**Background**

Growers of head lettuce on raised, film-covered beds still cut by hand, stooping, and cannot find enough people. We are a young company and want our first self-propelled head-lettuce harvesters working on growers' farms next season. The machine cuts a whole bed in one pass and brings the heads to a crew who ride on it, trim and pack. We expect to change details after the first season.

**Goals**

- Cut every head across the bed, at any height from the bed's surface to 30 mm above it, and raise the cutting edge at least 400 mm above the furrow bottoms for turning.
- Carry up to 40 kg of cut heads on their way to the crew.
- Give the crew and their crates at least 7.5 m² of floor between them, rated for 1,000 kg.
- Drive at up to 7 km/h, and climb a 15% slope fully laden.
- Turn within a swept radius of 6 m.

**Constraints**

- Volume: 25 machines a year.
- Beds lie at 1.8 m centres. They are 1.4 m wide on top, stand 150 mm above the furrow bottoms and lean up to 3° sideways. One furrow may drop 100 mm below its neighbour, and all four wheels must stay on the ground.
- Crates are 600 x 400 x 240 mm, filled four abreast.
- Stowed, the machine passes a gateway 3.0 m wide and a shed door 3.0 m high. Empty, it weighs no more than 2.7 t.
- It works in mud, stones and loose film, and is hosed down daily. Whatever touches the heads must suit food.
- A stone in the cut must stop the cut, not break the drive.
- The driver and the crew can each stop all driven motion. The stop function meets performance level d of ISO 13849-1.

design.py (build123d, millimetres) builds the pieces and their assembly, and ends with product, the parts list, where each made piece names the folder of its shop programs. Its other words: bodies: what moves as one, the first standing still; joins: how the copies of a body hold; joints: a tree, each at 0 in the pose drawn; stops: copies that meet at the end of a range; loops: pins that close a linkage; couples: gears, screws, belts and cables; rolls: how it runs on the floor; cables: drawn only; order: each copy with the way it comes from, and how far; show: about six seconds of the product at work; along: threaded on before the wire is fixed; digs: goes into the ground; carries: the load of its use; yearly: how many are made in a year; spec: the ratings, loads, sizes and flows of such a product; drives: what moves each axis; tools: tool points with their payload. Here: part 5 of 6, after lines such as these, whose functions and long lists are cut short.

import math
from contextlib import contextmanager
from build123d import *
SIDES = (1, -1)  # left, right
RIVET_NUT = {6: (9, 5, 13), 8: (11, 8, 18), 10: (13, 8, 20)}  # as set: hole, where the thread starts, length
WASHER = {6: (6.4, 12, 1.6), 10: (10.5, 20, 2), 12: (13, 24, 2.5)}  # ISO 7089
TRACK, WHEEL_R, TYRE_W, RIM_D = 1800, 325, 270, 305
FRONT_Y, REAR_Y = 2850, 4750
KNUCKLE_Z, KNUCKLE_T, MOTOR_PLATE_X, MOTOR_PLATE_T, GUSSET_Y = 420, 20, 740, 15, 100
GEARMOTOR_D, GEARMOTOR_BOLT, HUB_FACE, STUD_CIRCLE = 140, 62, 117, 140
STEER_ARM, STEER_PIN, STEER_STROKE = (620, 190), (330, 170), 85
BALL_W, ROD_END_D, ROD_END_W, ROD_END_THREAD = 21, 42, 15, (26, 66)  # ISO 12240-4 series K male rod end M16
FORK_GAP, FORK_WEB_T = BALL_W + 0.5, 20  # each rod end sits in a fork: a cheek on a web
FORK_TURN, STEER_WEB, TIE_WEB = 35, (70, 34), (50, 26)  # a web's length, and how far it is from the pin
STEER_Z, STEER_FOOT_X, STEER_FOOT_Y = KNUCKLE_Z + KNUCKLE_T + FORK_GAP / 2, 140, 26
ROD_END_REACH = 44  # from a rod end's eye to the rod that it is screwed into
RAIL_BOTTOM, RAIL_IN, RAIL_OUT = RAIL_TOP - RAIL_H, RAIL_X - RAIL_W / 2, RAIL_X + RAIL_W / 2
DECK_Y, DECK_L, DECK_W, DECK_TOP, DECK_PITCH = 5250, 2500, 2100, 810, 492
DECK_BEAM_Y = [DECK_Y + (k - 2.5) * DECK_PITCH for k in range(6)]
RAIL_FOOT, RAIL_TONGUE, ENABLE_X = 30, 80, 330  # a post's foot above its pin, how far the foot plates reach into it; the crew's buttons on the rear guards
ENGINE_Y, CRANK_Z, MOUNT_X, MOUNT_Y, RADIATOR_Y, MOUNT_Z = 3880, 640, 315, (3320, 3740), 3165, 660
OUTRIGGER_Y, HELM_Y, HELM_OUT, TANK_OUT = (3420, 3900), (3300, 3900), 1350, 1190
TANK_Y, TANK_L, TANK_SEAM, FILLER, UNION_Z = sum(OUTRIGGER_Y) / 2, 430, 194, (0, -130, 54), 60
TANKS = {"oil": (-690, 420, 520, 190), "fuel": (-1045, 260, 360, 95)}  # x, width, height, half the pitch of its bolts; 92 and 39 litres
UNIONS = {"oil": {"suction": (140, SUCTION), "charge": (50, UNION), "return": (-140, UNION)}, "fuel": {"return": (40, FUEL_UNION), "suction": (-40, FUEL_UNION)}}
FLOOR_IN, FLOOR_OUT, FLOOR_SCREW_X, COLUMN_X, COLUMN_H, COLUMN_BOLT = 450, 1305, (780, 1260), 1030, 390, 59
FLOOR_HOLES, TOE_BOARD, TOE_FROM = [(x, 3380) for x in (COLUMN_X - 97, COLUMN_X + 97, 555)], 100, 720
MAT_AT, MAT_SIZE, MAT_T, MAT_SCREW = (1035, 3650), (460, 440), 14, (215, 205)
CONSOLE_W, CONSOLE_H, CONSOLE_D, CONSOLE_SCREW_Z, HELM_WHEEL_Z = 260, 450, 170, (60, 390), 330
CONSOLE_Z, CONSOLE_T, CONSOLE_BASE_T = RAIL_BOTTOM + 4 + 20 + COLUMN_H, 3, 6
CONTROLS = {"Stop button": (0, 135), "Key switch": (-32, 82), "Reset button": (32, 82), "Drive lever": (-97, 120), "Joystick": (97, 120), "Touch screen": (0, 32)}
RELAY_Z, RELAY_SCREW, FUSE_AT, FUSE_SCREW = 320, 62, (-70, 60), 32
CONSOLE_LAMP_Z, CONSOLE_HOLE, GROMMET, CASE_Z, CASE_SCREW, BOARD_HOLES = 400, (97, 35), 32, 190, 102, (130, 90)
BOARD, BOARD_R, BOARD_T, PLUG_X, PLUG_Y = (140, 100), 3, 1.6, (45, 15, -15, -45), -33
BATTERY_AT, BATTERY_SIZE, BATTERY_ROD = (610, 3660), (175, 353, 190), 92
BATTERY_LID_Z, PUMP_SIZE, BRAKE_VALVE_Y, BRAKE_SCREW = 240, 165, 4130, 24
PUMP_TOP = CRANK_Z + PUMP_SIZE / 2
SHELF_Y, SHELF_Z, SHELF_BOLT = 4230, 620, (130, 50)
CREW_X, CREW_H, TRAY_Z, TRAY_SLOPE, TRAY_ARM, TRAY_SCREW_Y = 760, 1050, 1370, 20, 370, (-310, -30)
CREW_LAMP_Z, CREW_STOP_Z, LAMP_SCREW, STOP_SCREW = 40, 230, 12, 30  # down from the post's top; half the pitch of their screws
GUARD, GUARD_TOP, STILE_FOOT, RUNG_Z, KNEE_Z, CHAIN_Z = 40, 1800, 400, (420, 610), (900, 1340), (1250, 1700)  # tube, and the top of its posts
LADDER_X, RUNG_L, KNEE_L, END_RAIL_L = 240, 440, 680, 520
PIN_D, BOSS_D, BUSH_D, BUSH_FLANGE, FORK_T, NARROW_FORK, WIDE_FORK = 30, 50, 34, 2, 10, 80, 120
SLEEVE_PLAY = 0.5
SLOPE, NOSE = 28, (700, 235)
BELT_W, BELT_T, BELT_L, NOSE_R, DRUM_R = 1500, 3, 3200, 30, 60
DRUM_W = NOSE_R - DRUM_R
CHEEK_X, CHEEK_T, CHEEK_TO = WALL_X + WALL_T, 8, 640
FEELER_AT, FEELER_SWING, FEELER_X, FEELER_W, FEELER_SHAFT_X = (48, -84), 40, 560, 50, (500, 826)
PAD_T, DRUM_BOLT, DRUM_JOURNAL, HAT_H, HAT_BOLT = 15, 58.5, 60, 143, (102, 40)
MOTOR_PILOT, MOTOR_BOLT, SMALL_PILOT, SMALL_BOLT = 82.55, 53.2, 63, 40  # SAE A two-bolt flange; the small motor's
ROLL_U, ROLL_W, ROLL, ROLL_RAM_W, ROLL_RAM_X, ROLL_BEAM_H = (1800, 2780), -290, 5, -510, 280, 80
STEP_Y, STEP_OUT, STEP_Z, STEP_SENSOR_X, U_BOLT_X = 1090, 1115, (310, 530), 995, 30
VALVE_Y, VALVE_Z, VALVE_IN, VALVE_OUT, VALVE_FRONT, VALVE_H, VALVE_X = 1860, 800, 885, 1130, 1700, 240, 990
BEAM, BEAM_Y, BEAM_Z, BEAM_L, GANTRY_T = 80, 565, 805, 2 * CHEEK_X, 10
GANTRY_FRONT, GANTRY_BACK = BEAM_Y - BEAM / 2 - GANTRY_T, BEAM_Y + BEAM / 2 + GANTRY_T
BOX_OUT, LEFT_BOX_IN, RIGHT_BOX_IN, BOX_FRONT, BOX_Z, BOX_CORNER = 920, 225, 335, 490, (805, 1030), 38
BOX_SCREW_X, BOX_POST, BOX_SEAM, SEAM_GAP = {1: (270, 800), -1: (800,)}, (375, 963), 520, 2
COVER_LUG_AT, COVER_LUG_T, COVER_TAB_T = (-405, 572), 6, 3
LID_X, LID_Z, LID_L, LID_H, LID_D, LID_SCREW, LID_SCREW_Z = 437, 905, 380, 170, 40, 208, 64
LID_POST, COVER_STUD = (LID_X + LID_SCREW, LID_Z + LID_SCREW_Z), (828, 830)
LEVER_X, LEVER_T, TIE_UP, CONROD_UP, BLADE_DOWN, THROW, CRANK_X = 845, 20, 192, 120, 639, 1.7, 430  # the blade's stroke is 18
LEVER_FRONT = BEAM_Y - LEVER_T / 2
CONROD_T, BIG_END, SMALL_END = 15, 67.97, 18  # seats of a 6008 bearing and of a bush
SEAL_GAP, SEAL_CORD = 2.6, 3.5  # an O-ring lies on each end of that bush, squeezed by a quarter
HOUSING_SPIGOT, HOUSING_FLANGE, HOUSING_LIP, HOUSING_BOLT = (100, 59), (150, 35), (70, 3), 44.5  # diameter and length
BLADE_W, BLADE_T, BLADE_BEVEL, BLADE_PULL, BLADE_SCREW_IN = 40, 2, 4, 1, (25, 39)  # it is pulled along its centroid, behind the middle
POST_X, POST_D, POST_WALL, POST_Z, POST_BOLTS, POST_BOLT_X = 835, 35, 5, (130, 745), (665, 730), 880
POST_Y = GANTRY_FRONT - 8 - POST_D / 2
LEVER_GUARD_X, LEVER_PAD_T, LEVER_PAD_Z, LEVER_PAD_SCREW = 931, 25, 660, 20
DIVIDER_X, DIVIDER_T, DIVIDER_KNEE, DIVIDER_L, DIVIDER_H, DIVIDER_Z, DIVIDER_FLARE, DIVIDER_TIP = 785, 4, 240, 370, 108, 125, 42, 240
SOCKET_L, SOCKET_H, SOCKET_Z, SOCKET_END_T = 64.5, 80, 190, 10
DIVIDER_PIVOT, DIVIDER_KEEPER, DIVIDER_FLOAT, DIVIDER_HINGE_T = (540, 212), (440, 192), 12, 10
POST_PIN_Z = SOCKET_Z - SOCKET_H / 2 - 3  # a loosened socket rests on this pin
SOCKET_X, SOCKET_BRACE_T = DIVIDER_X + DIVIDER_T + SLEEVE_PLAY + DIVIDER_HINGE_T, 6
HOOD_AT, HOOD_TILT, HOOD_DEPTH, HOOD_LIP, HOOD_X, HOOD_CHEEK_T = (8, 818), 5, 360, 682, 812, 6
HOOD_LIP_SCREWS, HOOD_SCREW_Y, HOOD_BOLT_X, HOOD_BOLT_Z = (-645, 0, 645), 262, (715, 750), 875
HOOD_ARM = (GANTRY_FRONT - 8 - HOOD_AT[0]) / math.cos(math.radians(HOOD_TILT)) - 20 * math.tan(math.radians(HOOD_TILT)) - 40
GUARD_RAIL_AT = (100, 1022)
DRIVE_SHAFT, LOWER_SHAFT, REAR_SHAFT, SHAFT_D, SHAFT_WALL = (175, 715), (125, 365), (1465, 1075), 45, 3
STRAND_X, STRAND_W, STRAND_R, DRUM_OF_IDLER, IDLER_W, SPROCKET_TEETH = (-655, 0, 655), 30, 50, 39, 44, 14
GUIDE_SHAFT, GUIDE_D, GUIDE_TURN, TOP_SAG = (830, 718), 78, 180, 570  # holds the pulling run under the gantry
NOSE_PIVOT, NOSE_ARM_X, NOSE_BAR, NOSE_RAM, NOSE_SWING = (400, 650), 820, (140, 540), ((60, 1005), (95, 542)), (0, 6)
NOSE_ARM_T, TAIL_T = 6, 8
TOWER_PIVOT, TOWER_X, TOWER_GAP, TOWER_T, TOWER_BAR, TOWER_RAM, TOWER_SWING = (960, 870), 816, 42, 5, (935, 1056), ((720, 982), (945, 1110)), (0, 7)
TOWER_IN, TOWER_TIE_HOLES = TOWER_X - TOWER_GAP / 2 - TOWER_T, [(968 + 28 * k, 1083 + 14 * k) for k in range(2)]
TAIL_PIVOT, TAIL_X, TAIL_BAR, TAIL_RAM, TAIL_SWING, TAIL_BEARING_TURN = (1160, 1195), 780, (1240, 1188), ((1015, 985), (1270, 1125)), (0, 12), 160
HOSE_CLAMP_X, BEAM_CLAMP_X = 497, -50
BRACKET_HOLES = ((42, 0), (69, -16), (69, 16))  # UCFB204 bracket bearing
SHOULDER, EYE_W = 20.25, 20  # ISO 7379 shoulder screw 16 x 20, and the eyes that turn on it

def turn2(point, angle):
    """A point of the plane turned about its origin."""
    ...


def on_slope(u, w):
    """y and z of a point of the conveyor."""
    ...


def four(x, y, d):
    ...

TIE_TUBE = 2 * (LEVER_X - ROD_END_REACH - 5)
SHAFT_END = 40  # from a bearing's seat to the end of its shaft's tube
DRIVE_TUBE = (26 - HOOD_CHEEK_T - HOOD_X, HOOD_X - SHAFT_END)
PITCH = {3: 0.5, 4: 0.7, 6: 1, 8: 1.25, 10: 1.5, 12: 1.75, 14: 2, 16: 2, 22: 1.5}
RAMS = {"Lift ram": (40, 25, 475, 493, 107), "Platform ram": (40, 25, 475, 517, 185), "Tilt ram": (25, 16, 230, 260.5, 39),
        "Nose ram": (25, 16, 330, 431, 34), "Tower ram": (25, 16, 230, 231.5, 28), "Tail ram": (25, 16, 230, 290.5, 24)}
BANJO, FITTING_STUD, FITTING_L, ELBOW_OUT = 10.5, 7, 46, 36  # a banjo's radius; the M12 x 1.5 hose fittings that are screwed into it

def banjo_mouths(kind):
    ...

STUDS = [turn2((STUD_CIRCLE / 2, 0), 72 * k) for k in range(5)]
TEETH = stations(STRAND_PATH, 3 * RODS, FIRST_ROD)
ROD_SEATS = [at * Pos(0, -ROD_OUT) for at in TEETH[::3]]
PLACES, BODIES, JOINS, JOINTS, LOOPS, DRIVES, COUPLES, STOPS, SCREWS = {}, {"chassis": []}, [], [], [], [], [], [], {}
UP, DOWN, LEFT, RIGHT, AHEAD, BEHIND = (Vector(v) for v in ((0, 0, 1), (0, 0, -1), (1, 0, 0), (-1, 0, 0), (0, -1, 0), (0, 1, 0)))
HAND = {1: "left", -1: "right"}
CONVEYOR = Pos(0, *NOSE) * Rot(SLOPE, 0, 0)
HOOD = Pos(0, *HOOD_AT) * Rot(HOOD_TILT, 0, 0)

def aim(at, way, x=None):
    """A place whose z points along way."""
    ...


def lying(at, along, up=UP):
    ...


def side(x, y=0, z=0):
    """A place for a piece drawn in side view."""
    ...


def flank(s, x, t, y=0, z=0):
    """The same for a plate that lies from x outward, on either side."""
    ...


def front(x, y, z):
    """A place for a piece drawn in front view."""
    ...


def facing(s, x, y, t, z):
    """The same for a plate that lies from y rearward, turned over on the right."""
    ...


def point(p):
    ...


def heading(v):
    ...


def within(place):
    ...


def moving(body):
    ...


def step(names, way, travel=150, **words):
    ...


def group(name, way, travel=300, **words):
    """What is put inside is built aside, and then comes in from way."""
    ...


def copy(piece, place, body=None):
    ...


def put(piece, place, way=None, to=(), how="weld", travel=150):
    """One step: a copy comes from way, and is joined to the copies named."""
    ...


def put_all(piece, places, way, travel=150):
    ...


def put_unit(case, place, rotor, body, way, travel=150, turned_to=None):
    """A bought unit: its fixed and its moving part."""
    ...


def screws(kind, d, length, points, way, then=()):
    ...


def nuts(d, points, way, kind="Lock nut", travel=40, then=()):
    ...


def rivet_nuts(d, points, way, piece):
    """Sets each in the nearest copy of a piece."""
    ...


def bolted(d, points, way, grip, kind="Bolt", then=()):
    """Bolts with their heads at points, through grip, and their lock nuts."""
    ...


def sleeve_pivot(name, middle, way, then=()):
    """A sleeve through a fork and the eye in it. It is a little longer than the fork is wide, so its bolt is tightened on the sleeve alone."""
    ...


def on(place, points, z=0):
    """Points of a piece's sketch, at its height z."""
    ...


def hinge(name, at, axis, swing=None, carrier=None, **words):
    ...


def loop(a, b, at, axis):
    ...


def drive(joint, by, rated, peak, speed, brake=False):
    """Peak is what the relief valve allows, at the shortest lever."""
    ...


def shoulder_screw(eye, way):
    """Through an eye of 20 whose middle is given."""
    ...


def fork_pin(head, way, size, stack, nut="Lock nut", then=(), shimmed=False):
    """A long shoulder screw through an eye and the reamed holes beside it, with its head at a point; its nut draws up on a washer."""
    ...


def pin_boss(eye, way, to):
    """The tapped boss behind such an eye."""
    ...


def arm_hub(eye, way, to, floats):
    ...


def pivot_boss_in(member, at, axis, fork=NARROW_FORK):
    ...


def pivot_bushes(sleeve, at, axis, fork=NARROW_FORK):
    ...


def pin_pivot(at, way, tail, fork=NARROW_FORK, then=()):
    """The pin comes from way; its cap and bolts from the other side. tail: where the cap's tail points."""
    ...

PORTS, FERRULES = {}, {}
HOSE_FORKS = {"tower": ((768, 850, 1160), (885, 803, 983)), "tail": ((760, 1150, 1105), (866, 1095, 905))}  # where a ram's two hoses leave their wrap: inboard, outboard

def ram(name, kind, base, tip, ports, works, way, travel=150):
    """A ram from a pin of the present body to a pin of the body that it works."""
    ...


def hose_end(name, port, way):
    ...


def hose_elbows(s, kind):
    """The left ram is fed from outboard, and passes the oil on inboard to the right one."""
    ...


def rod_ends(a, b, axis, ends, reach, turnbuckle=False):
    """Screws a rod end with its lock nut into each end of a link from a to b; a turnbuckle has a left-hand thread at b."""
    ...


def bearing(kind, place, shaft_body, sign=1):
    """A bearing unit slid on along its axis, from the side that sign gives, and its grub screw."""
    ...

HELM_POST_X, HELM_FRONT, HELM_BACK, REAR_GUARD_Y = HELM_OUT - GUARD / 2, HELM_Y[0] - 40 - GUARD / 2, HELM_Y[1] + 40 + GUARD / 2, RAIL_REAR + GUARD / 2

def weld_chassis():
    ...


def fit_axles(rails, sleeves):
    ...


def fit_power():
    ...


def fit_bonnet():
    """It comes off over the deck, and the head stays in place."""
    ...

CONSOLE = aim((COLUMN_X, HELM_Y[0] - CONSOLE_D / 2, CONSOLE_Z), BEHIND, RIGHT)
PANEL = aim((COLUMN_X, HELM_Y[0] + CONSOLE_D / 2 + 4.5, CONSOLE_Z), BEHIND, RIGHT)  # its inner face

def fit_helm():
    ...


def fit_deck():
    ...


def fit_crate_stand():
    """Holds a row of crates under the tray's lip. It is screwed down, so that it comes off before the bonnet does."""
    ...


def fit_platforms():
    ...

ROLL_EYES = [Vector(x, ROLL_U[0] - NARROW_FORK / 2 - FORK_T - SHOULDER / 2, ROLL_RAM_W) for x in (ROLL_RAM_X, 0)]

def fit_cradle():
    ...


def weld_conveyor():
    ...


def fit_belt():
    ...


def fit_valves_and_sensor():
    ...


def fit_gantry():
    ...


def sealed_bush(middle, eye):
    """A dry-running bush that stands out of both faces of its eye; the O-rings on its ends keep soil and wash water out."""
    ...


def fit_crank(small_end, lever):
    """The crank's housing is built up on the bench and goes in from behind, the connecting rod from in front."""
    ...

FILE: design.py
def fit_knife():
    face = lambda z: AHEAD if z > 0 else BEHIND  # of a lever, for its eye at that height
    eye = lambda s, z: Vector(s * LEVER_X, BEAM_Y, BEAM_Z + z) + face(z) * (LEVER_T + SHOULDER) / 2
    lever = {s: f"{HAND[s]} lever" for s in SIDES}
    tie = lambda s: Vector(s * LEVER_X, LEVER_FRONT - FORK_GAP / 2, BEAM_Z + TIE_UP)
    with moving("tie rod"), group("tie rod", AHEAD):  # drawn to 17 kN, it stretches the blade with 5
        tube = put("Tie tube", aim(tie(0), LEFT, AHEAD))
        for s in SIDES:
            put("Tie plug" if s > 0 else "Left-hand tie plug", aim(tie(0) + LEFT * s * (TIE_TUBE / 2 - 25), LEFT * s), LEFT * s, tube)
        rod_ends(tie(1), tie(-1), BEHIND, "tie rod", ROD_END_REACH, True)
    for s in SIDES:
        pivot = (s * LEVER_X, BEAM_Y, BEAM_Z)
        with moving(hinge(lever[s], pivot, BEHIND)):
            with group(lever[s], LEFT * s, 200):
                arm = put("Knife lever", front(s * LEVER_X, LEVER_FRONT + LEVER_T, BEAM_Z))
                with within(front(s * LEVER_X, LEVER_FRONT, BEAM_Z + TIE_UP)):
                    web = put("Lever web", front(0, -TIE_WEB[1], 0), UP, arm)
                    put("Lever cheek", Pos(0, 0, FORK_GAP), UP, web)
                pivot_bushes(pivot_boss_in(arm, pivot, BEHIND), pivot, BEHIND)
            fork_pin(tie(s) + AHEAD * (FORK_GAP / 2 + FORK_T), AHEAD, 50, LEVER_T + FORK_GAP + FORK_T, "Thin nut", [UP * 100])
        pin_pivot(pivot, AHEAD, LEFT * s)
    fit_crank(eye(1, CONROD_UP), lever[1])
    for name, left, right in (("tie rod", tie(1), tie(-1)), ("blade", eye(1, -BLADE_DOWN), eye(-1, -BLADE_DOWN))):
        hinge(name, left, BEHIND, carrier=lever[1])
        loop(name, lever[-1], right, BEHIND)
    level, near = BEAM_Z - BLADE_DOWN, LEVER_FRONT + LEVER_T + SEAL_GAP
    under, line = level - BLADE_T / 2, near + CONROD_T / 2
    with moving("blade"), group("blade", DOWN):
        put("Blade", Pos(0, line - BLADE_PULL, under))
        for s in SIDES:
            with group(f"{HAND[s]} blade holder", UP, 60):
                sealed_bush(Vector(s * LEVER_X, line, level), put("Blade holder", facing(s, LEVER_X, near, CONROD_T, level)))
        screws("Button screw", 6, 16, [(s * (LEVER_X - x), line, under) for s in SIDES for x in BLADE_SCREW_IN], DOWN)
    for s, z in ((1, CONROD_UP), (1, -BLADE_DOWN), (-1, -BLADE_DOWN)):
        with moving(lever[s]):
            fork_pin(eye(s, z) + face(z) * SHOULDER / 2, face(z), 40, LEVER_T + SHOULDER, "Thin nut", [LEFT * s * 100] if z < 0 else [RIGHT * 100, UP * 200], shimmed=True)


def fit_divider(s):
    out, name, face = LEFT * s, f"{HAND[s]} divider", DIVIDER_X + DIVIDER_T
    with group(name, AHEAD, 500):
        cheek = put("Divider hinge", flank(s, face + SLEEVE_PLAY, DIVIDER_HINGE_T, *DIVIDER_PIVOT))
        socket = put("Divider socket", lying((s * (SOCKET_X + SOCKET_L / 2), POST_Y, SOCKET_Z), out), out, cheek)
        end = put("Socket end", flank(s, SOCKET_X + SOCKET_L, SOCKET_END_T, POST_Y, SOCKET_Z), out, socket)
        put("Socket brace", aim((s * SOCKET_X, POST_Y - 25 - SOCKET_L, SOCKET_Z), out + AHEAD, out + BEHIND), out + AHEAD, (cheek, end))
        with group(f"{name} post", UP, 200):
            post = put("Divider post", Pos(s * POST_X, POST_Y, sum(POST_Z) / 2))
            put("Post bracket" if s > 0 else "Right post bracket", front(POST_X, GANTRY_FRONT, 700) if s > 0 else aim((-POST_X, GANTRY_FRONT, 700), BEHIND, RIGHT), BEHIND, post)
            put("Post cap", Pos(s * POST_X, POST_Y, POST_Z[1]), UP, post, "press", 30)
        put("Stop pin", side(s * POST_X, POST_Y, POST_PIN_Z), out, post, "press", 60)
        clamps = lambda x: [(s * x, POST_Y, SOCKET_Z + k * 18) for k in SIDES]
        nuts(10, clamps(SOCKET_X + SOCKET_L + SOCKET_END_T), out, "Thin nut")
        screws("Bolt", 10, 30, clamps(POST_X + POST_D / 2 + 30), out)
        pins = lambda x: [(s * x, *p) for p in (DIVIDER_PIVOT, DIVIDER_KEEPER)]
        with moving(hinge(name, pins(face)[0], RIGHT, (0, DIVIDER_FLOAT), holds_by="load")):
            keeper = put_all("Divider sleeve", [aim(p, out) for p in pins(face)], -out, 30)[1]
            put(f"{HAND[s].title()} divider", side(s * DIVIDER_X, DIVIDER_KNEE, DIVIDER_Z), -out)
            nuts(10, pins(SOCKET_X + SLEEVE_PLAY), out, "Washer", 5, [DOWN * 100])
            screws("Button screw", 10, 30, pins(DIVIDER_X), -out)
            nuts(10, pins(SOCKET_X + SLEEVE_PLAY + WASHER[10][2]), out, travel=14, then=[DOWN * 100])
        STOPS.extend({"joint": name, "at": at, "between": [keeper, cheek]} for at in (0, DIVIDER_FLOAT))
    seats = lambda out_by: [(s * POST_BOLT_X, GANTRY_FRONT - 8 - out_by, z) for z in POST_BOLTS]
    nuts(10, seats(0), AHEAD, "Washer", 20)
    screws("Bolt", 10, 20, seats(WASHER[10][2]), AHEAD)
    put("Lever pad", flank(s, LEVER_GUARD_X - 8 - LEVER_PAD_T, LEVER_PAD_T, BEAM_Y, LEVER_PAD_Z), DOWN)
    screws("Button screw", 6, 25, [(s * LEVER_GUARD_X, BEAM_Y, LEVER_PAD_Z + k * LEVER_PAD_SCREW) for k in SIDES], out)


def idler_shaft(name, piece, at, seat, t, turn, way, roller="Idler"):
    """A tube with its stubs, idlers and bearings, bolted between two plates."""
    hinge(name, (0, *at), LEFT)
    seats = {s: aim((s * seat, *at), RIGHT * s, (0, *turn2((1, 0), turn))) for s in SIDES}
    with group(name, way):
        with moving(name):
            tube = put(piece, side(0, *at))
            for s in SIDES:
                put("Shaft stub", aim((s * (seat - SHAFT_END - 25), *at), LEFT * s), LEFT * s, tube)
            idlers = [put(roller, side(x - IDLER_W / 2, *at), LEFT, travel=900 - x) for x in STRAND_X]
            screws("Set screw", 6, 12, [(x, at[0] + SHAFT_D / 2 + 12, at[1]) for x in STRAND_X], BEHIND)
        for s in SIDES:
            bearing("Bracket bearing", seats[s], name, -1)
    for s in SIDES:
        bolted(8, on(seats[s], BRACKET_HOLES, 13), RIGHT * s, 13 + t)
    return idlers


def fit_hood():
    nose_eye = lambda s, p, x: Vector(s * (x + SHOULDER / 2), *p)
    pivot_x, ram_x = HOOD_X + HOOD_CHEEK_T, HOOD_X + 24
    with group("hood frame", AHEAD, 600):
        with within(HOOD):
            tube = put("Hood front tube", lying((0, 20, -20), LEFT, AHEAD))
            arms = {s: put("Hood arm", lying((s * (HOOD_X - 20), 40 + HOOD_ARM / 2, -20), BEHIND, LEFT), BEHIND, tube) for s in SIDES}
        cheeks = []
        for s in SIDES:
            put("Hood foot", facing(s, HOOD_X, GANTRY_FRONT - 8, 8, HOOD_BOLT_Z), BEHIND, arms[s])
            cheeks.append(put(f"{HAND[s].title()} hood cheek", side(s * HOOD_X, *DRIVE_SHAFT), LEFT * s, (arms[s], tube)))
            pin_boss(nose_eye(s, NOSE_PIVOT, pivot_x), LEFT * s, cheeks[-1])
            pin_boss(nose_eye(s, NOSE_RAM[0], ram_x), LEFT * s, cheeks[-1])
        put("Guard rail", Pos(0, *GUARD_RAIL_AT), UP, cheeks)
        with within(HOOD):
            rivet_nuts(6, [(x, 0, -20) for x in HOOD_LIP_SCREWS], AHEAD, "Hood front tube")
            rivet_nuts(6, [(s * (HOOD_X - 20), HOOD_SCREW_Y, 0) for s in SIDES], UP, "Hood arm")
            put("Hood", Location(), [UP * 100, BEHIND * 700])
            screws("Button screw", 6, 16, [(s * (HOOD_X - 20), HOOD_SCREW_Y, 2) for s in SIDES], UP)
            screws("Button screw", 6, 16, [(x, -2, -20) for x in HOOD_LIP_SCREWS], AHEAD)
    screws("Bolt", 10, 20, [(s * x, GANTRY_FRONT - 8, HOOD_BOLT_Z) for s in SIDES for x in HOOD_BOLT_X], AHEAD)
    phase = TEETH[0].position - Vector(*DRIVE_SHAFT)
    axis = lambda x, way=LEFT: aim((x, *DRIVE_SHAFT), way, (0, phase.X, phase.Y))
    seat = aim((HOOD_X, *DRIVE_SHAFT), RIGHT, BEHIND)
    hinge("curtain", (0, *DRIVE_SHAFT), LEFT)
    with group("curtain shaft", DOWN):
        with moving("curtain"):
            tube = put("Drive shaft tube", axis(sum(DRIVE_TUBE) / 2))
            put("Shaft stub", axis(DRIVE_TUBE[1] - 25), LEFT, tube)
            put("Drive hub", axis(DRIVE_TUBE[0] + 25, RIGHT), RIGHT, tube)
            sprockets = [put("Sprocket", axis(x - 12.5), LEFT, travel=900 - x) for x in STRAND_X]
            for x, sprocket in zip(STRAND_X, sprockets):
                put("Spring pin", axis(x) * Rot(0, 90, 0), Vector(0, phase.X, phase.Y), (sprocket, tube), "press", 90)
        bearing("Bracket bearing", seat, "curtain", -1)
    bolted(8, on(seat, BRACKET_HOLES, -HOOD_CHEEK_T), LEFT, 13 + HOOD_CHEEK_T)
    seat = aim((-pivot_x, *DRIVE_SHAFT), LEFT, UP)
    drive("curtain", put_unit("Curtain motor", seat, "Curtain motor shaft", "curtain", RIGHT, 80, axis(-pivot_x)), 60, 68, 1150)
    bolted(8, on(seat, [(k * SMALL_BOLT, 0) for k in SIDES], -14), RIGHT, 14 + HOOD_CHEEK_T)
    with moving(hinge("nose arm", (0, *NOSE_PIVOT), RIGHT, NOSE_SWING)), group("nose arm", [DOWN * 110, AHEAD * 600]):
        bar = put("Nose bar", Pos(0, *NOSE_BAR))
        for s in SIDES:
            arm = put("Nose arm", flank(s, NOSE_ARM_X, NOSE_ARM_T, *NOSE_PIVOT), LEFT * s, bar)
            arm_hub(nose_eye(s, NOSE_PIVOT, pivot_x), LEFT * s, arm, floats=s < 0)
            pin_boss(nose_eye(s, NOSE_RAM[1], ram_x), LEFT * s, arm)
    for s in SIDES:
        base, tip = (nose_eye(s, p, ram_x) for p in NOSE_RAM)
        shoulder_screw(nose_eye(s, NOSE_PIVOT, pivot_x), LEFT * s)
        pair = ram(f"{HAND[s]} nose ram", "Nose ram", base, tip, AHEAD, "nose arm", LEFT * s)
        for eye, body in ((base, "head"), (tip, "nose arm")):
            with moving(body):
                put("Eye washer", aim(eye + LEFT * s * SHOULDER / 2, LEFT * s), LEFT * s, travel=30)
                put("Shoulder screw 16x25", aim(eye - LEFT * s * SHOULDER / 2, LEFT * s), LEFT * s, travel=55)
        with moving(name := f"{HAND[s]} nose ram"):
            hose_end(name, PORTS[name][1], (base - tip).normalized())  # the upper one lies in the wrap
    drive("nose arm", pair, 370, 500, 5, True)  # both rams
    with moving("nose arm"):
        return sprockets, idler_shaft("lower shaft", "Lower shaft tube", LOWER_SHAFT, NOSE_ARM_X, NOSE_ARM_T, 90, AHEAD)


def hose_clamps(bar, at, size, places=(HOSE_CLAMP_X, -HOSE_CLAMP_X)):
    rivet_nuts(6, [(x, at[0], at[1] + size / 2) for x in places], UP, bar)
    put_all("Hose clamp", [Pos(x, at[0], at[1] + size / 2) for x in places], UP)
    screws("Bolt", 6, 40, [(x, at[0], at[1] + size / 2 + 27) for x in places], UP)


def fork_bolt(s, at, spacers=False):
    """Through both plates of a tower, with a spacer on each side of a ram's eye."""
    if spacers:
        for k in SIDES:
            put("Eye spacer", aim((s * TOWER_X + k * TOWER_GAP / 2, *at), RIGHT * k), UP if at == TOWER_RAM[1] else BEHIND + DOWN, travel=120)
    sleeve_pivot("Tower sleeve", (s * TOWER_X, *at), LEFT * s, [BEHIND * 80, UP * 500] if at == TOWER_PIVOT else ())


def fit_tail():
    pivot_eye = lambda s: Vector(s * (TOWER_IN - SHOULDER / 2), *TAIL_PIVOT)
    with moving(hinge("tower", (0, *TOWER_PIVOT), LEFT, TOWER_SWING)), group("tower", UP):
        bar = put("Tower bar", Pos(0, *TOWER_BAR))
        for s in SIDES:
            inner = put("Tower plate", flank(s, TOWER_IN, TOWER_T, *TOWER_PIVOT), LEFT * s, bar)
            web = put("Tower web", Pos(s * TOWER_X, TOWER_PIVOT[0] + 24, TOWER_PIVOT[1] + 285) * Rot(23, 0, 0), LEFT * s, inner)
            outer = put("Tower plate", flank(s, TOWER_X + TOWER_GAP / 2, TOWER_T, *TOWER_PIVOT), LEFT * s, web)
            put("Apex boss", aim((s * TOWER_IN, *TAIL_PIVOT), LEFT * s), LEFT * s, (inner, outer))
        hose_clamps("Tower bar", TOWER_BAR, 30)
    for s in SIDES:
        with moving("tower"):
            fork_bolt(s, TOWER_PIVOT)
        base, tip = (Vector(s * TOWER_X, *p) for p in TOWER_RAM)
        pair = ram(f"{HAND[s]} tower ram", "Tower ram", base, tip, UP, "tower", UP, 300)
        sleeve_pivot("Lug sleeve", base, LEFT * s)
        with moving("tower"):
            fork_bolt(s, TOWER_RAM[1], True)
        hose_elbows(s, "tower")
    drive("tower", pair, 260, 350, 5, True)  # both rams
    with moving("tower"):
        with moving(hinge("tail", (0, *TAIL_PIVOT), LEFT, TAIL_SWING)), group("tail", BEHIND):
            bar = put("Tail bar", Pos(0, *TAIL_BAR))
            for s in SIDES:
                arm = put("Tail plate", flank(s, TAIL_X, TAIL_T, *TAIL_PIVOT), LEFT * s, bar)
                arm_hub(pivot_eye(s), RIGHT * s, arm, floats=s < 0)
                pin_boss((s * TOWER_X, *TAIL_RAM[1]), LEFT * s, arm)
            hose_clamps("Tail bar", TAIL_BAR, 40)
        for s in SIDES:
            shoulder_screw(pivot_eye(s), RIGHT * s)
            base, tip = (Vector(s * TOWER_X, *p) for p in TAIL_RAM)
            pair = ram(f"{HAND[s]} tail ram", "Tail ram", base, tip, DOWN, "tail", BEHIND + DOWN * 0.3, 200)
            fork_bolt(s, TAIL_RAM[0], True)
            with moving("tail"):
                shoulder_screw(tip, LEFT * s)
            hose_elbows(s, "tail")
        drive("tail", pair, 125, 170, 10, True)  # both rams
    with moving("tail"):
        return idler_shaft("rear shaft", "Rear shaft tube", REAR_SHAFT, TAIL_X, TAIL_T, TAIL_BEARING_TURN, BEHIND)


def fit_curtain(guide, sprockets, lower, rear):
    """The rod chain is drawn round its four shafts and closed at its lap joint."""
    strands = [copy("Strand", side(x)) for x in STRAND_X]
    rods = [copy("Curtain rod", side(0) * at) for at in ROD_SEATS]
    step([*strands, *rods], None, in_place="wound")
    JOINS.extend([rod, strand, "press"] for rod in rods for strand in strands)  # riveted, as the chain is sold
    for name, idlers, words in (("lower shaft", lower, {}), ("rear shaft", rear, {}), ("guide shaft", guide, {"crossed": True})):
        COUPLES.extend({"follows": name, "drive": "curtain", "between": [idler, sprocket], "belt": strand, **words} for idler, sprocket, strand in zip(idlers, sprockets, strands))


def fit_covers():
    with group("left box cover", [AHEAD * 25, UP * 400]):
        cover = put("Left box cover", front(0, BOX_FRONT + 2, BOX_Z[0]))
        put("Cover tab", front(COVER_STUD[0], BOX_FRONT, COVER_STUD[1]), AHEAD, cover)
        put("Crank lid", front(LID_X, BOX_FRONT - LID_D + 2, LID_Z), AHEAD)
        bolted(6, [(LID_X + LID_SCREW, BOX_FRONT - 2, LID_Z - LID_SCREW_Z)], AHEAD, 4, "Button screw")
    screws("Button screw", 6, 12, [(x, BOX_FRONT - lid, z) for (x, z), lid in ((LID_POST, 2), (COVER_STUD, COVER_TAB_T))], AHEAD)
    put("Box roof", Pos(LEFT_BOX_IN, BOX_SEAM + SEAM_GAP, BOX_Z[1] - 2), UP, travel=300)
    put("Right box cover", aim((0, BOX_FRONT + 2, BOX_Z[0]), BEHIND, RIGHT), UP, travel=300)
    screws("Button screw", 6, 12, [(s * x, GANTRY_BACK - GANTRY_T / 2, BOX_Z[1]) for s in SIDES for x in BOX_SCREW_X[s]], UP)
    for at, way in ((Vector(-BOX_POST[0], BOX_FRONT, BOX_POST[1]), AHEAD), (Vector(*COVER_LUG_AT, BOX_Z[1]), UP)):
        nuts(6, [at], way, "Washer")
        screws("Button screw", 6, 12, [at + way * WASHER[6][2]], way)

def fit_head():
    with within(CONVEYOR):
        hinge("head", (0, ROLL_U[0], ROLL_W), BEHIND, (-ROLL, ROLL), carrier="lift")
    with moving("head"), group("head", Vector(0, *turn2((0, 1), SLOPE)), 600):
        weld_conveyor()
        with within(CONVEYOR):
            fit_belt()
        fit_valves_and_sensor()
        guide = idler_shaft("guide shaft", "Guide shaft tube", GUIDE_SHAFT, CHEEK_X, CHEEK_T, GUIDE_TURN, UP, "Guide roller")
        fit_gantry()
        fit_knife()
        for s in SIDES:
            fit_divider(s)
        fit_curtain(guide, *fit_hood(), fit_tail())
        fit_covers()
    with within(CONVEYOR):
        with moving("head"):
            pin_pivot((0, ROLL_U[0], ROLL_W), AHEAD, UP, then=[DOWN * 160, LEFT * 1500])
            pin_pivot((0, ROLL_U[1], ROLL_W), BEHIND, UP, then=[DOWN * 75, Vector(0, *turn2((400, 0), -SLOPE)), RIGHT * 1500])
        with moving("lift"):
            drive("head", ram("tilt ram", "Tilt ram", *ROLL_EYES, DOWN, "head", AHEAD), 760, 1100, 5, True)
            shoulder_screw(ROLL_EYES[0], AHEAD)
        with moving("head"):
            shoulder_screw(ROLL_EYES[1], AHEAD)
            nuts(12, [ROLL_EYES[1] + BEHIND * (SHOULDER / 2 + FORK_T)], BEHIND, "Thin nut")


fit_axles(*weld_chassis())
fit_power()
fit_helm()
fit_deck()
fit_cradle()
fit_head()
fit_bonnet()
fit_crate_stand()
fit_platforms()


# ---------------------------------------------------------------- hoses and looms
CABLES = []


def lay(d, *way, finish="black rubber"):
    """A hose, wrapped pair or loom over corners, each rounded. A body's name among them carries the corners that follow it."""
    body, corners = "chassis", []
    for item in way:
        if isinstance(item, str):
            body = item
        else:
            corners.append((body, Vector(item)))
    legs = [b - a for (_, a), (_, b) in zip(corners, corners[1:])]
    turns = [0, *[math.tan(math.radians(a.get_angle(b)) / 2) for a, b in zip(legs, legs[1:])], 0]
    room = [leg.length / max(a + b, 0.01) for leg, a, b in zip(legs, turns, turns[1:])]
    through = [(*corners[0], legs[0])]
    for k, (body, corner) in enumerate(corners[1:-1], 1):
        cut = min(room[k - 1], room[k], 8 * d) * turns[k]
        through += [(body, corner - legs[k - 1].normalized() * cut, legs[k - 1]), (body, corner + legs[k].normalized() * cut, legs[k])]
    through.append((*corners[-1], legs[-1]))
    kept = through[:1] + [b for a, b in zip(through, through[1:]) if (b[1] - a[1]).length > 0.5]
    CABLES.append({"d": d, "finish": finish, "through": [[body, point(at), heading(way.normalized())] for body, at, way in kept]})


def handed(s, *corners):
    return [c if isinstance(c, str) else (s * c[0], c[1], c[2]) for c in corners]


def sloped(x, u, w):
    return (x, *on_slope(u, w))


HOSE, PAIR, WRAP, LOOM, LEAD, BATTERY_CABLE = 12, 24, 32, 10, 6, 12  # one hose, thin hoses in spiral wrap, thick ones in wrap; a loom, up to 6 x 0.75 mm2, 35 mm2. A bundle is one cable
SUCTION_HOSE, RETURN_HOSE, CHARGE_HOSE, COOLANT_HOSE = 48, 36, 28, 34  # bores of 38, 25, 19 and 28


def lay_head_hoses():
    top, cross, knife = VALVE_Z + 72, (GANTRY_BACK + 25, BEAM_Z - 5), GANTRY_BACK + HOUSING_FLANGE[1] + 124
    nose = {s: handed(s, (849, 11, 983), (849, 16, 1063), (872, 155, 1057)) for s in SIDES}
    lay(WRAP, "left nose ram", nose[1][0], "head", *nose[1][1:], (908, 260, 1012), (930, 350, 925), (925, 440, 825), (850, 468, 785), (700, 468, 785), (0, 468, 785))
    lay(WRAP, "right nose ram", nose[-1][0], "head", *nose[-1][1:], (-880, 225, 925), (-925, 410, 805), (-850, 472, 785), (-700, 468, 785), (0, 468, 785))
    lay(PAIR, "head", (919, 1785, top), (905, 1775, 1130), (895, 1600, 1235), (890, 1400, 1185), (900, 1200, 1095), (945, 800, 890), (955, 585, 750), (935, 440, 850), (925, 320, 960))
    lay(PAIR, "head", (947, 1780, top), (935, 1770, 1130), (920, 1600, 1230), (915, 1400, 1170), (935, 1000, 920), (900, 815, 915), HOSE_FORKS["tower"][1])
    lay(PAIR, "head", (947, 1812, top), (940, 1810, 1130), (930, 1620, 1240), (935, 1400, 1130), (935, 1150, 880), HOSE_FORKS["tail"][1])
    lay(WRAP, "head", (978, 1795, top), (972, 1790, 1130), (945, 1600, 1225), (940, 1200, 880), (960, 1000, 670), (925, 740, 605), (880, 740, 800), (680, 740, 800), (640, 950, 860), (451, 950, 923), (451, knife, 923))
    lay(PAIR, "head", (409, knife, 923), (409, 870, 923), (280, 870, 850), (150, *cross), (-620, *cross), (-720, 725, 800), (-880, 725, 800), (-935, 780, 900), (-950, 730, 1070), (-950, 520, 1040), (-925, 370, 945),
        (-905, 315, 800), (-1055, 315, 730), (-1055, 175, 715), (-HOOD_X - HOOD_CHEEK_T - 119, *DRIVE_SHAFT))
    (end, way), = FERRULES["head valves"]
    lay(HOSE, "head", end, end + way * 90, (940, 1810, 640))  # the drain joins the feed's wrap
    for s in SIDES:
        hand, clamp = HAND[s], HOSE_CLAMP_X + 15
        bar, tail_bar = TOWER_BAR[1] + 28, TAIL_BAR[1] + 33
        (end, way), = FERRULES[f"{hand} nose ram"]
        lay(HOSE, f"{hand} nose ram", PORTS[f"{hand} nose ram"][0] + way * BANJO, nose[s][0])
        lay(18, f"{hand} nose ram", end, end + way * 40, *handed(s, (867, 10, 930), (867, 10, 970), (857, 14, 1000)))
        lay(PAIR, "tower", *handed(s, (clamp, TOWER_BAR[0], bar), (600, 930, bar + 10), (690, 895, 1170 - 15 * s), f"{hand} tower ram", HOSE_FORKS["tower"][0]))
        lay(PAIR, "tail", *handed(s, (clamp, TAIL_BAR[0], tail_bar), (670, 1240, tail_bar + 22), (745, 1185, 1215), f"{hand} tail ram", HOSE_FORKS["tail"][0]))
        for kind, forks in HOSE_FORKS.items():
            name = f"{hand} {kind} ram"
            for fork, carrier in zip(forks, (name, "head")):
                for end, way in FERRULES.get((name, fork), ()):
                    lay(HOSE, name, end, end + way * 15, carrier, *handed(s, fork))
        y, z = BEAM_Y + s * 11, BEAM_Z + BEAM / 2 + 13  # from box to box, through the clamp on the beam
        lay(10, "head", (-440, GANTRY_BACK - GANTRY_T, 925 + 6 * s), (-440, 553 + 6 * s, 930), (-300, 553 + 6 * s, 930), (-150, y, z), (80, y, z), (190, 553 + 6 * s, 930), (270, 553 + 6 * s, 930), (270, GANTRY_BACK - GANTRY_T, 950 + 6 * s))
        lay(10, "tower", *[(k * clamp, TOWER_BAR[0] + s * 11, bar) for k in SIDES])  # steel pipes between the clamps
        lay(10, "tail", *[(k * clamp, TAIL_BAR[0] + s * 11, tail_bar) for k in SIDES])


def lay_feeds():
    """From the chassis up the masts, round the lift's pivot and down the conveyor."""
    under = VALVE_Z - 72
    for k, (d, start) in enumerate(((WRAP, [(500, 4120, 590), (490, 4060, 590), (470, 3950, 665)]), (LOOM, None))):
        x, run = 800 + 28 * k, 665 + 30 * k
        start = start or [*from_controller(3), (504, 3275, 632)]
        rise = [(470, 3350, run)] if k == 0 else []
        lay(d, *start, *rise, (480 + 24 * k, 3350, 1250), "head", sloped(x, 2800, -260), sloped(x, 2550, -160), sloped(x, 1500, -215), (940 + 30 * k, 1810, 570), (940 + 30 * k, 1810, under))
    elbow = sloped(-CHEEK_X - PAD_T - HAT_H - 144 - WRAP / 2, BELT_L, DRUM_W)  # on the belt motor's ports
    lay(WRAP, (520, 4120, 510), (520, 3975, 510), (-458, 3975, 510), (-458, 3975, 610), (-458, 3975, 994), (-458, 3330, 994), (-490, 3350, 1250), "head",
        (-800, 3430, 1290), (*elbow[:2], 1400), elbow)
    for s in SIDES:  # to the height sensors, along the outside of the cheeks
        across = [sloped(785, 1300, -145), sloped(-785, 1300, -145)] if s < 0 else [sloped(785, 1200, -145)]
        lay(LEAD, "head", (1007 - 7 * s, 1810, under), (1007 - 7 * s, 1810, 600), *across, sloped(s * 785, 1100, 95), sloped(s * 785, 260, 95), sloped(s * 803, 150, FEELER_AT[1] + 35),
            sloped(s * 803, FEELER_AT[0] + 20, FEELER_AT[1] + 9))
    lay(LEAD, "head", (1030, 1810, under), (1030, 1810, 600), (STEP_SENSOR_X, 1400, 400), (STEP_SENSOR_X, STEP_Y + 176, 400))
    for k, port in enumerate(PORTS["tilt ram"]):
        lay(HOSE, (500, 4120, 540), (470, 3970, 540), (470, 3970, 720 + 14 * k), (470, 3330, 720 + 14 * k), (470, 3330, 1130), "lift", sloped(446, 2620, ROLL_W - 20 + 14 * k), sloped(446, 2300, ROLL_W - 55), sloped(340 - 14 * k, 2150, ROLL_W - 55), sloped(340 - 14 * k, 2000, ROLL_W - 55),
            sloped(port.X, 1860, ROLL_RAM_W - 45), "tilt ram", port + Vector(0, *turn2((BANJO, 0), SLOPE)))


def tank_union(liquid, name, out=0):
    return Vector(TANKS[liquid][0] + UNIONS[liquid][name][0], TANK_Y + TANK_L / 2 + out, RAIL_BOTTOM + UNION_Z)


def lay_chassis_hoses():
    """. All keep 120 from the tail pipe, and none lies where the driver stands."""
    for s in SIDES:
        motor, hand = MOTOR_PLATE_X + MOTOR_PLATE_T - 165, HAND[s]
        lay(WRAP, *handed(s, (82, 4020, 610), (300, 4020, 520), (460, 3800, 500), (460, 3400, 500), (320, 3120, 370), (330, FRONT_Y, 350), f"front {hand} knuckle", (motor - 60, FRONT_Y, WHEEL_R), (motor, FRONT_Y, WHEEL_R)))
        lay(WRAP, *handed(s, (82, 4200, 610), (320, 4200, 500), (320, 4480, 365), "rear axle", (330, REAR_Y, 350), f"rear {hand} knuckle", (motor - 60, REAR_Y, WHEEL_R), (motor, REAR_Y, WHEEL_R)))
        lay(HOSE, (500, 4230, 495), (500, 4230, 440), (150, 3980, 400), (150, 3230, 410), (s * 95, 3150, STEER_Z), (s * 95, FRONT_Y + STEER_PIN[1] + 50, STEER_Z))
        lay(HOSE, (500, 4280, 495), (500, 4280, 440), (s * 95, 4400, STEER_Z), "rear axle", (s * 95, REAR_Y - STEER_PIN[1] - 50, STEER_Z))
        for k, port in enumerate(PORTS[f"{hand} lift ram"]):
            level = 748 + 14 * k
            across = [(480, 3980, 530)] * (s < 0)
            lay(HOSE, (480, 4120, 530), *across, (s * 456, 3975, 530), (s * 456, 3975, level), (s * 456, 3250, level), f"{hand} lift ram", port + Vector(s * 70, 60, 0), port + LEFT * s * BANJO)
        for k, port in enumerate(PORTS[f"{hand} platform ram"]):
            lay(HOSE, (530, 4340, 570 + 14 * k), (530, 4490, 570 + 14 * k), (s * 480, 4520, 570 + 14 * k), (s * 470, 4600, 680 + 14 * k), (s * 470, 5000, 680 + 14 * k), f"{hand} platform ram", port + AHEAD * 90, port + AHEAD * BANJO)
        lay(18, (s * 25, 4470, CRANK_Z), (s * 25, 4560, CRANK_Z), (300, 4560, 560), (500 + s * 15, 4540, 535), (500 + s * 15, SHELF_Y + 110, 535))
        lay(8, (s * 34, BRAKE_VALVE_Y, PUMP_TOP + 20), (s * 150, BRAKE_VALVE_Y, PUMP_TOP + 20), (s * 150, 4020, 680), (s * 150, 4020, 600))  # the brakes' oil runs on in the wheels' bundles
        lay(8, (s * 150, 4100, 730), (s * 150, 4200, 680), (s * 150, 4200, 600))
    for k, name in enumerate(UNIONS["fuel"]):
        union = tank_union("fuel", name, 18)
        lay(10, union, (union.X, 3960, union.Z), (union.X, 3960, 520), (-250, 3960, 520), (-250, 3750 + 20 * k, 590), (-150, 3750 + 20 * k, 590))
    suction, charge, back = (tank_union("oil", name) for name in UNIONS["oil"])
    head, (near, far) = SHELF_Z - 75, (SHELF_Y - 65, SHELF_Y + 65)  # of the two filters
    lay(SUCTION_HOSE, suction, (suction.X, 4050, suction.Z), (-430, 4050, 370), (0, 4380, 370), (0, 4380, CRANK_Z - 50))  # to the gear pump
    lay(CHARGE_HOSE, charge, (charge.X, 3990, charge.Z), (-480, near, charge.Z + 15), (-480, near, head + 40))
    lay(CHARGE_HOSE, (-480, near, head - 40), (-480, near, 415), (0, near, 440), (0, near, CRANK_Z - 82))  # to the charge pump
    drain = (240, 3950, 400)
    lay(RETURN_HOSE, (500, 4170, 495), (500, 4170, 380), drain, (200, 3700, 440), (200, RADIATOR_Y, 480), (200, RADIATOR_Y, MOUNT_Z - 50))  # all return oil, to the cooler
    lay(18, (82, 4100, 680), (240, 4100, 640), drain)  # the travel pump's flushing oil joins it
    lay(RETURN_HOSE, (-200, RADIATOR_Y, MOUNT_Z - 50), (-200, RADIATOR_Y, 480), (-520, 3340, 450), (-560, 4000, 400), (-480, far, 380), (-480, far, head - 40))
    lay(RETURN_HOSE, (-480, far, head + 40), (-480, far, 705), (back.X, 4050, back.Z), back)
    lay(COOLANT_HOSE, (215, RADIATOR_Y + 55, 1085), (215, 3330, 1085), (85, 3330, 1085))  # thermostat to radiator
    lay(COOLANT_HOSE, (240, RADIATOR_Y + 55, 625), (240, 3265, 625), (195, 3360, 625), (195, 3405, 625))  # radiator to water pump
    (x, hole), y = FLOOR_HOLES[1], HELM_Y[0] + CONSOLE_HOLE[1]
    lay(PAIR, (COLUMN_X, y - 15, CONSOLE_Z + HELM_WHEEL_Z - 40), (COLUMN_X, y - 15, CONSOLE_Z + 250), (x, y - 15, CONSOLE_Z + 170), (x, y, CONSOLE_Z + 80), (x, y, 940), (x, hole, 750), (x, hole, 606), (x, hole, 520),
        (700, 3950, 520), (700, 4200, 550), (545, 4200, 550))


def from_controller(k):
    """Out through a gland; the looms go on down past the column, to the foot of the front toe board."""
    x, y, hole = COLUMN_X - PLUG_X[k], HELM_Y[0] - CONSOLE_D / 2 + 31, COLUMN_X - CONSOLE_HOLE[0] + 10 * k - 25
    case = [(x, y, CONSOLE_Z + z) for z in (CASE_Z + PLUG_Y - 5, CASE_Z - 81, 65)]
    return case if k < 2 else [*case, *[(hole, HELM_Y[0] - CONSOLE_HOLE[1], z) for z in (CONSOLE_Z + 45, CONSOLE_Z + 3, 632)]]


def from_console(k):
    """The way of a single lead: down through the outer grommet, behind the column and along the floor's front to its inner edge."""
    x, y = COLUMN_X + CONSOLE_HOLE[0] + 7 * (k % 2) - 3.5, HELM_Y[0] - CONSOLE_HOLE[1] + 7 * (k // 2) - 3.5
    return [(x, y, CONSOLE_Z + 45), (x, y, 900), (x - 30, 3350, 700), (970, 3350, 632 + 7 * k), (800, 3325, 632 + 7 * k), (496, 3325, 632 + 7 * k)]


def lay_looms():
    plus, minus = (Vector(BATTERY_AT[0] - 55, BATTERY_AT[1] - s * 148.5, RAIL_BOTTOM + BATTERY_SIZE[2] + 14) for s in SIDES)
    (x, hole), y, face = FLOOR_HOLES[0], HELM_Y[0] + CONSOLE_HOLE[1], HELM_Y[0] - CONSOLE_D / 2
    isolator, fuse = (PANEL * Pos(0, 60, -37)).position, (PANEL * Pos(*FUSE_AT, -20)).position
    rise = lambda dx: [(x + dx, hole, 550), (x + dx, hole, 606), (x + dx, hole, 750), (x + dx, y, 940), (x + dx, y, CONSOLE_Z + 3)]
    lay(BATTERY_CABLE, plus, (plus.X, hole, plus.Z), (plus.X, hole, 606), (plus.X, hole, 550), *rise(6), (x + 6, y, isolator.Z), isolator + RIGHT * 11, finish="red rubber")
    lay(BATTERY_CABLE, isolator + UP * 11, isolator + UP * 60, (x - 6, y, isolator.Z + 60), *rise(-6)[::-1], (290, 3560, 550), (290, 3660, 600), (240, 3660, CRANK_Z), finish="red rubber")
    lay(BATTERY_CABLE, minus, (minus.X, 3975, minus.Z), (minus.X, 3975, 580), (260, 3975, 580), (260, 3740, 570), (150, 3740, 570))
    lay(LOOM, (150, 3700, 570), (MOUNT_X, MOUNT_Y[1], 570), (MOUNT_X, MOUNT_Y[1], MOUNT_Z - 28))  # earth strap, from the engine to the chassis
    lay(LEAD, isolator + DOWN * 11, isolator + DOWN * 48, fuse + DOWN * 48, fuse + DOWN * 22, finish="red rubber")
    lay(LEAD, fuse + UP * 22, fuse + UP * 60, (1040, 3300, CONSOLE_Z + 55), *from_controller(0)[::-1], finish="red rubber")
    lay(LEAD, *from_controller(0), *from_console(0), (496, 3860, 632), (496, 3860, minus.Z), minus)  # the controller's earth
    spine, relay = (COLUMN_X - 70, face + 75, CONSOLE_Z + 300), lambda s: (CONSOLE * Pos(s * 50, RELAY_Z + 25, 32)).position
    lay(LOOM, *from_controller(1), (spine[0], spine[1], CONSOLE_Z + 70), spine)
    lay(LOOM, spine, relay(1) + RIGHT * 65, relay(1))
    lamp = (CONSOLE * Pos(-90, CONSOLE_LAMP_Z - 20, 0)).position
    lay(LEAD, spine, (*spine[:2], lamp.Z), (lamp.X, spine[1], lamp.Z), lamp + AHEAD * 60, (COLUMN_X + 22, face - 60, lamp.Z))
    for at in CONTROLS.values():
        neck = Vector(COLUMN_X + at[0], face + at[1], CONSOLE_Z + CONSOLE_H - 40)
        lay(LEAD, spine, (*spine[:2], CONSOLE_Z + 385), (neck.X, neck.Y, CONSOLE_Z + 385), neck)
    stop = [relay(-1), relay(-1) + LEFT * 72, (COLUMN_X + 122, face + 45, CONSOLE_Z + 100)]  # the stop loop has cables of its own
    lay(LEAD, *stop, *from_console(2)[:3], (COLUMN_X + 50, 3360, 622), (COLUMN_X + 50, MAT_AT[1] - MAT_SIZE[1] / 2 + 28, 622), finish="yellow rubber")
    hub, down = (470, 3950, 640), [(470, 4000, 640), (470, 4000, 545)]  # where the chassis loom branches
    lay(LOOM, *from_controller(2), (470, 3265, 640), hub)
    lay(LOOM, hub, (470, 4050, 640), (500, 4123, 650))
    for y in (4090, 4230):  # to the coils of the travel pump's two sections
        lay(LEAD, hub, *down, (200, 4050, 545), (170, y, 700), (82, y, 700))
    lay(LEAD, hub, *down, (200, 4050, 545), (190, 4260, PUMP_TOP + 22), (0, 4260, PUMP_TOP + 22), (0, BRAKE_VALVE_Y + 85, PUMP_TOP + 22))
    lay(LEAD, hub, *down, (230, 4000, 545), (230, 3920, 800), (205, 3700, 860), (205, 3440, 860))
    lay(LEAD, hub, *down, (240, 4000, 545), (240, 3920, 780), (220, 3720, 780), (150, 3720, 780))  # the engine's run input and CAN
    lay(LEAD, spine, (*spine[:2], CONSOLE_Z + 110), (COLUMN_X + 90, spine[1], CONSOLE_Z + 110), *from_console(3), (496, 3982, 653), (496, 3982, 560),
        (280, 3982, 560), (280, 3620, 560), (280, 3620, CRANK_Z), (240, 3620, CRANK_Z))  # key to starter relay
    for s in SIDES:  # the coils of each platform's valve section return through the crew's button
        x, y, top = s * (LADDER_X + GUARD / 2 + 4), REAR_GUARD_Y + GUARD / 2, GUARD_TOP + GUARD / 2
        lay(LEAD, (500, SHELF_Y + 107, 650), (500, 4420, 650), (RAIL_OUT + 4, 4460, 722), (RAIL_OUT + 4, y + 5, 722), (x, y + 5, 722), (x, y + 5, top - 90),
            (s * ENABLE_X, y + 28, top - 90), (s * ENABLE_X, y + 28, top - 36), finish="yellow rubber")
    lay(LEAD, hub, *down, (290, 3980, 480), (290, 3120, 370), (330, FRONT_Y + 50, 370), "front left knuckle", (600, FRONT_Y + 50, 350), (605, FRONT_Y + 50, 350))
    for body, y, ahead in (("chassis", FRONT_Y + STEER_PIN[1] + 35, 1), ("rear axle", REAR_Y - STEER_PIN[1] - 35, -1)):
        lay(LEAD, hub, *down, (0, 4000, 400), body, (0, y + ahead * 90, 400), (0, y + ahead * 60, STEER_Z), (0, y, STEER_Z))
    for s in SIDES:
        x, y, top = s * (CREW_X + 24), DECK_BEAM_Y[0], DECK_TOP + CREW_H
        up_post = lambda dy, dz: [(x, y - 26, 535), (x, y - 26, 850), (x, y, 920), (x, y, top - dz - 50), (x, y + dy, top - dz - 50), (x, y + dy, top - dz)]
        lay(LEAD, hub, *down, *up_post(80, CREW_LAMP_Z + 22))
        lay(LEAD, *stop, *from_console(1), (496, 3990, 639), (496, 3990, 535), *up_post(50, CREW_STOP_Z + 42), finish="yellow rubber")


lay_head_hoses()
lay_feeds()
lay_chassis_hoses()
lay_looms()
for z in CHAIN_Z:  # chains with snap hooks close the driver's step and the ladder; their links are one cable
    for a, b in (((HELM_POST_X, HELM_FRONT + GUARD / 2, z), (HELM_POST_X, HELM_BACK - GUARD / 2, z)), ((RUNG_L / 2, REAR_GUARD_Y, z), (-RUNG_L / 2, REAR_GUARD_Y, z))):
        lay(12, a, (Vector(a) + Vector(b)) / 2 + DOWN * 50, b, finish="zinc steel")


# ---------------------------------------------------------------- what each piece is
ORANGE, GALVANISED, STAINLESS = "#f2661b paint", "zinc steel", "stainless steel"
MADE = {
    ("structural steel S355", GALVANISED): """Rail, Cross member, Axle hanger, Axle pad, Axle saddle, Axle tube, Kingpin eye, Kingpin boss, Steering bracket, Engine bracket, Mast, Mast lug,
        Ram lug, Shelf, Helm outrigger, Tank outrigger, Deck beam, Deck edge, Deck hinge, Crew post, Tray arm, Axle boss, Platform stringer, Platform rib, Platform hinge,
        Platform horn, Cradle arm, Cradle bar, Roll ram lug, Knuckle top, Knuckle plate, Knuckle gusset, Knuckle cheek, Knuckle web, Kingpin, Kingpin cap, Track rod,
        Radius arm, Axle yoke, Mast brace, Guard post, Stile, Rung, Knee rail, End rail, Rear guard, Platform rail, Platform knee rail, Rail lug, Rail foot, Rail link,
        Helm stringer, Deck stringer, Platform joist, Crank housing, Bearing spacer""",
    ("mild steel S235", GALVANISED): "Cooler stay",
    ("mild steel S235", ORANGE): "Gantry beam, Gantry web, Left back plate, Right back plate, Box end, Boom, Tower ram lug, Cover post, Cover stud, Cover lug, Helm column, Column plate",
    ("structural steel S355", ORANGE): "Gantry front plate",  # stronger than the divider's bolted post, which bends first
    ("steel DC01", ORANGE): "Hood, Left box cover, Right box cover, Box roof, Crank lid, Cover tab",
    ("steel DC01", "dark grey paint"): "Console, Console top, Console panel",
    ("mild steel S235", "dark grey paint"): "Console base",
    ("alloy steel 42CrMo4", GALVANISED): "Pivot pin, Axle pin, Eccentric, Hinge sleeve, Lug sleeve, Tower sleeve, Ram sleeve",
    ("stainless steel 304", STAINLESS): """Pivot boss, Floating boss, Pin cap, Pin boss, Arm hub, Floating hub, Eye spacer, Trimming tray, Bonnet, Tank side, Tank shell, Filler neck, Tank union, Fuel union, Battery strap,
        Battery lid, Service door, Fuel tank side, Fuel tank shell, Tank end, Tank baffle, Tank lid, Suction union,
        Roll beam, Roll fork, Roll horn, Left wall, Right wall, Conveyor bar, Nose cheek, Upright, Take-up slide, Take-up lug, Nose roller tube, Nose stub, Drum tube, Drum disc,
        Idle stub, Drive stub, Bearing pad, Motor bracket, Step bar, Step post, Sensor plate, Valve shelf, Valve cover, Gantry stay, Knife lever,
        Tie tube, Connecting rod, Blade holder, Post bracket, Divider post, Left divider, Right divider, Divider socket, Socket end, Hood front tube,
        Hood arm, Hood foot, Left hood cheek, Right hood cheek, Guard rail, Nose arm, Nose bar, Tower plate, Tower web, Apex boss, Tower bar, Tail plate, Tail bar,
        Lower shaft tube, Rear shaft tube, Drive shaft tube, Guide shaft tube, Shaft stub, Drive hub, Strip runner, Skid, Skid leg, Lever cheek, Lever web,
        Feeler, Feeler hub, Feeler boss, Feeler shaft, Feeler stop, Sensor spacer, Right post bracket, Divider hinge, Divider sleeve,
        Front roll fork, Wall doubler, Coupling guard, Bonnet back, Tray bar, Crate rail, Stand bearer, Stand leg, Stand foot, Wall nose, Socket brace, Eye washer""",
    ("stainless steel 420", STAINLESS): "Blade",
    ("aluminium 5052-H32", "aluminium"): "Deck plate, Platform plate, Helm floor",
    ("acetal (POM)", "white plastic"): "Idler, Guide roller, Sprocket, Edge wheel",
    ("acetal (POM)", "#2f7d5b plastic"): "Lever pad",
    ("HDPE", "white plastic"): "Slide strip",
    ("rubber NBR", "black rubber"): "Drum lagging",
    ("FR4", "green"): "Controller board",
}


def folder(piece):
    return piece.lower().replace(" ", "_").replace("-", "_")


def thread(d, start, end, male=False):
    return {"male": male, "d": d, "pitch": PITCH[d], "from": list(start), "to": list(end)}


def tapped(d, points, z0, z1):
    return [thread(d, (p[0], p[1], z0), (p[0], p[1], z1)) for p in points]


def port_thread(mouth, way, male=False):
    return {**thread(12, mouth, Vector(mouth) - way * (FITTING_STUD + 2.5 * (not male)), male), "pitch": 1.5}


def bought(name, material, finish, grams, threads=()):
    return {"bought": name, "material": material, "finish": finish, "grams": grams, **({"threads": list(threads)} if threads else {})}


def pair(pieces, name, case, rotor):
    return {pieces[0]: bought(name, *case), pieces[1]: bought(name, *rotor)}


def fastener(kind, d, length):
    if kind == "Left-hand nut":
        return bought("left-hand thin nut M16, DIN 439", "steel", GALVANISED, 18, tapped(d, [(0, 0)], 0, 8))
    if kind == "Panel nut":
        return bought("panel nut M22 x 1.5", "PA6", "black plastic", 3, tapped(d, [(0, 0)], 0, 6))
    standard = {"Bolt": "ISO4017", "Button screw": "ISO7380", "Cap screw": "ISO4762", "Countersunk screw": "ISO10642", "Set screw": "ISO4026", "Threaded rod": "ROD", 
                "Nut": "ISO4032", "Lock nut": "ISO7040", "Thin nut": "ISO4035", "Washer": "ISO7089"}[kind]
    if kind == "Bolt" and d >= 12:
        return {"bought": f"{standard} M{d}x{length} 10.9", "finish": GALVANISED}
    return {"bought": f"{standard} M{d}" + (f"x{length}" if length else ""), "finish": STAINLESS}


ONE, NECK = [(0, 0)], [thread(22, (0, 0, 0), (0, 0, -40), True)]
IRON, BRIGHT = ("cast iron", "black paint"), ("steel", "bright steel")
PIECES = {piece: {"folder": folder(piece), "material": material, "finish": finish} for (material, finish), names in MADE.items() for piece in (n.strip() for n in names.split(","))}
PIECES |= {name: fastener(*size) for name, size in SCREWS.items()}
for d, (_, plain, length) in RIVET_NUT.items():
    PIECES[f"Rivet nut M{d}"] = bought(f"blind rivet nut M{d}, knurled, flush head", "stainless steel 304", STAINLESS, d - 2, tapped(d, ONE, -plain, -length))
for hand, name in (("right", "Tie plug"), ("left", "Left-hand tie plug")):
    PIECES[name] = bought(f"weld-in tube adapter M16 {hand}-hand for tube 35 x 2", "stainless steel 304", STAINLESS, 135, tapped(16, ONE, 30, 0))
for hand, name in (("right", "Rod end"), ("left", "Left-hand rod end")):
    PIECES[name] = bought(f"heavy-duty rod end M16 {hand}-hand male, ISO 12240-4 series K, bore 16", "steel", GALVANISED, 210, [thread(16, *[(x, 0, 0) for x in ROD_END_THREAD], True)])
for kind, (bore_d, rod_d, size, closed, stroke) in RAMS.items():
    grams = {230: (950, 480), 330: (1320, 640), 475: (3130, 2040)}[size]
    valves = "a counterbalance valve 210 bar, piloted 4.5 : 1 from the rod side" if kind == "Lift ram" else "load-holding valves, each piloted from the other port"
    PIECES |= pair((f"{kind} barrel", f"{kind} rod"), f"double-acting hydraulic cylinder {bore_d}/{rod_d} x {stroke}, {closed} closed, eye ends, 180 bar, banjo ports with {valves}",
                   ("steel", GALVANISED, grams[0], [port_thread(*mouth) for mouth in banjo_mouths(kind)]), ("steel", "chrome", grams[1]))
PIECES |= {
    **pair(("Steering ram", "Steering rod"), "double-rod hydraulic steering cylinder 60/32 x 170 with clevis ends and centre sensor, 180 bar",
           ("steel", "black paint", 6500, tapped(12, four(STEER_FOOT_X, STEER_FOOT_Y, 0), 40, 20)), ("steel", "chrome", 5200)),
    **pair(("Gearmotor", "Wheel hub"), "hydraulic wheel motor 400 cm3, 350 bar, with planetary gear, spring-applied brake and speed pickup",
           (*IRON, 28000, tapped(12, four(GEARMOTOR_BOLT, GEARMOTOR_BOLT, 0), 0, 18)), (*BRIGHT, 8500, tapped(14, STUDS, HUB_FACE, HUB_FACE - 20))),
    **pair(("Rim", "Tyre"), "wheel 11.0/65-12 with tractor tread, five bolts on 140", ("steel", ORANGE, 12000), ("rubber NR", "black rubber", 19000)),
    **pair(("Knife motor", "Knife motor shaft"), "orbital hydraulic motor 25 cm3, SAE A, 25 mm keyed shaft, 100 bar", (*IRON, 4500), (*BRIGHT, 600)),
    **pair(("Belt motor", "Belt motor shaft"), "orbital hydraulic motor 200 cm3, SAE A, 25 mm keyed shaft, 140 bar", (*IRON, 5800), (*BRIGHT, 600)),
    **pair(("Curtain motor", "Curtain motor shaft"), "miniature orbital hydraulic motor 50 cm3, 16 mm keyed shaft, 100 bar", (*IRON, 2200), (*BRIGHT, 250)),
    **pair(("Steering unit", "Steering shaft"), "hydrostatic steering unit 80 cm3 with column", (*IRON, 5200, tapped(10, four(29, 29, 0), 0, -18)), (*BRIGHT, 300, [thread(12, (0, 0, 74), (0, 0, 92), True)])),
    **pair(("Bracket bearing", "Bracket bearing ring"), "sealed flange bracket ball bearing unit UCFB204, shaft 20", ("cast iron", "dark grey paint", 540), (*BRIGHT, 100, [thread(6, (0, 14.5, 29), (0, 10, 29))])),
    **pair(("Drum bearing", "Drum bearing ring"), "sealed oval flanged ball bearing unit UCFL206, shaft 30", ("cast iron", "dark grey paint", 760), (*BRIGHT, 170, [thread(6, (0, 21.7, 36), (0, 15, 36))])),
    **pair(("Crank bearing outer", "Crank bearing inner"), "ball bearing 6008-2RS, 40 x 68 x 15", (*BRIGHT, 130), (*BRIGHT, 60)),
    **pair(("Main bearing outer", "Main bearing inner"), "ball bearing 6208-2RS, 40 x 80 x 18", (*BRIGHT, 255), (*BRIGHT, 120)),
    **pair(("Height sensor", "Height sensor shaft"), "sealed hollow-shaft Hall angle sensor 5 V, bore 20, with return spring", ("aluminium", "black plastic", 110), (*BRIGHT, 110, [thread(6, (0, 16, 33), (0, 10, 33))])),
    **pair(("Belt", "Cleat"), "food-grade polyurethane conveyor belt 1500 x 6690 with welded finger cleats and a hinged lace", ("TPU", "#4a68b0 plastic", 33000), ("TPU", "#d8d2c0 plastic", 140)),
    "Controller case": bought("sealed die-cast enclosure 180 x 130 x 48, IP67, with four glands", "aluminium", "grey paint", 520, tapped(4, four(82, 57, 0), 44, 32) + tapped(3, four(BOARD_HOLES[0] / 2, BOARD_HOLES[1] / 2, 0), 12, 4)),
    "Controller lid": bought("enclosure lid 180 x 130 with its gasket", "aluminium", "grey paint", 240),
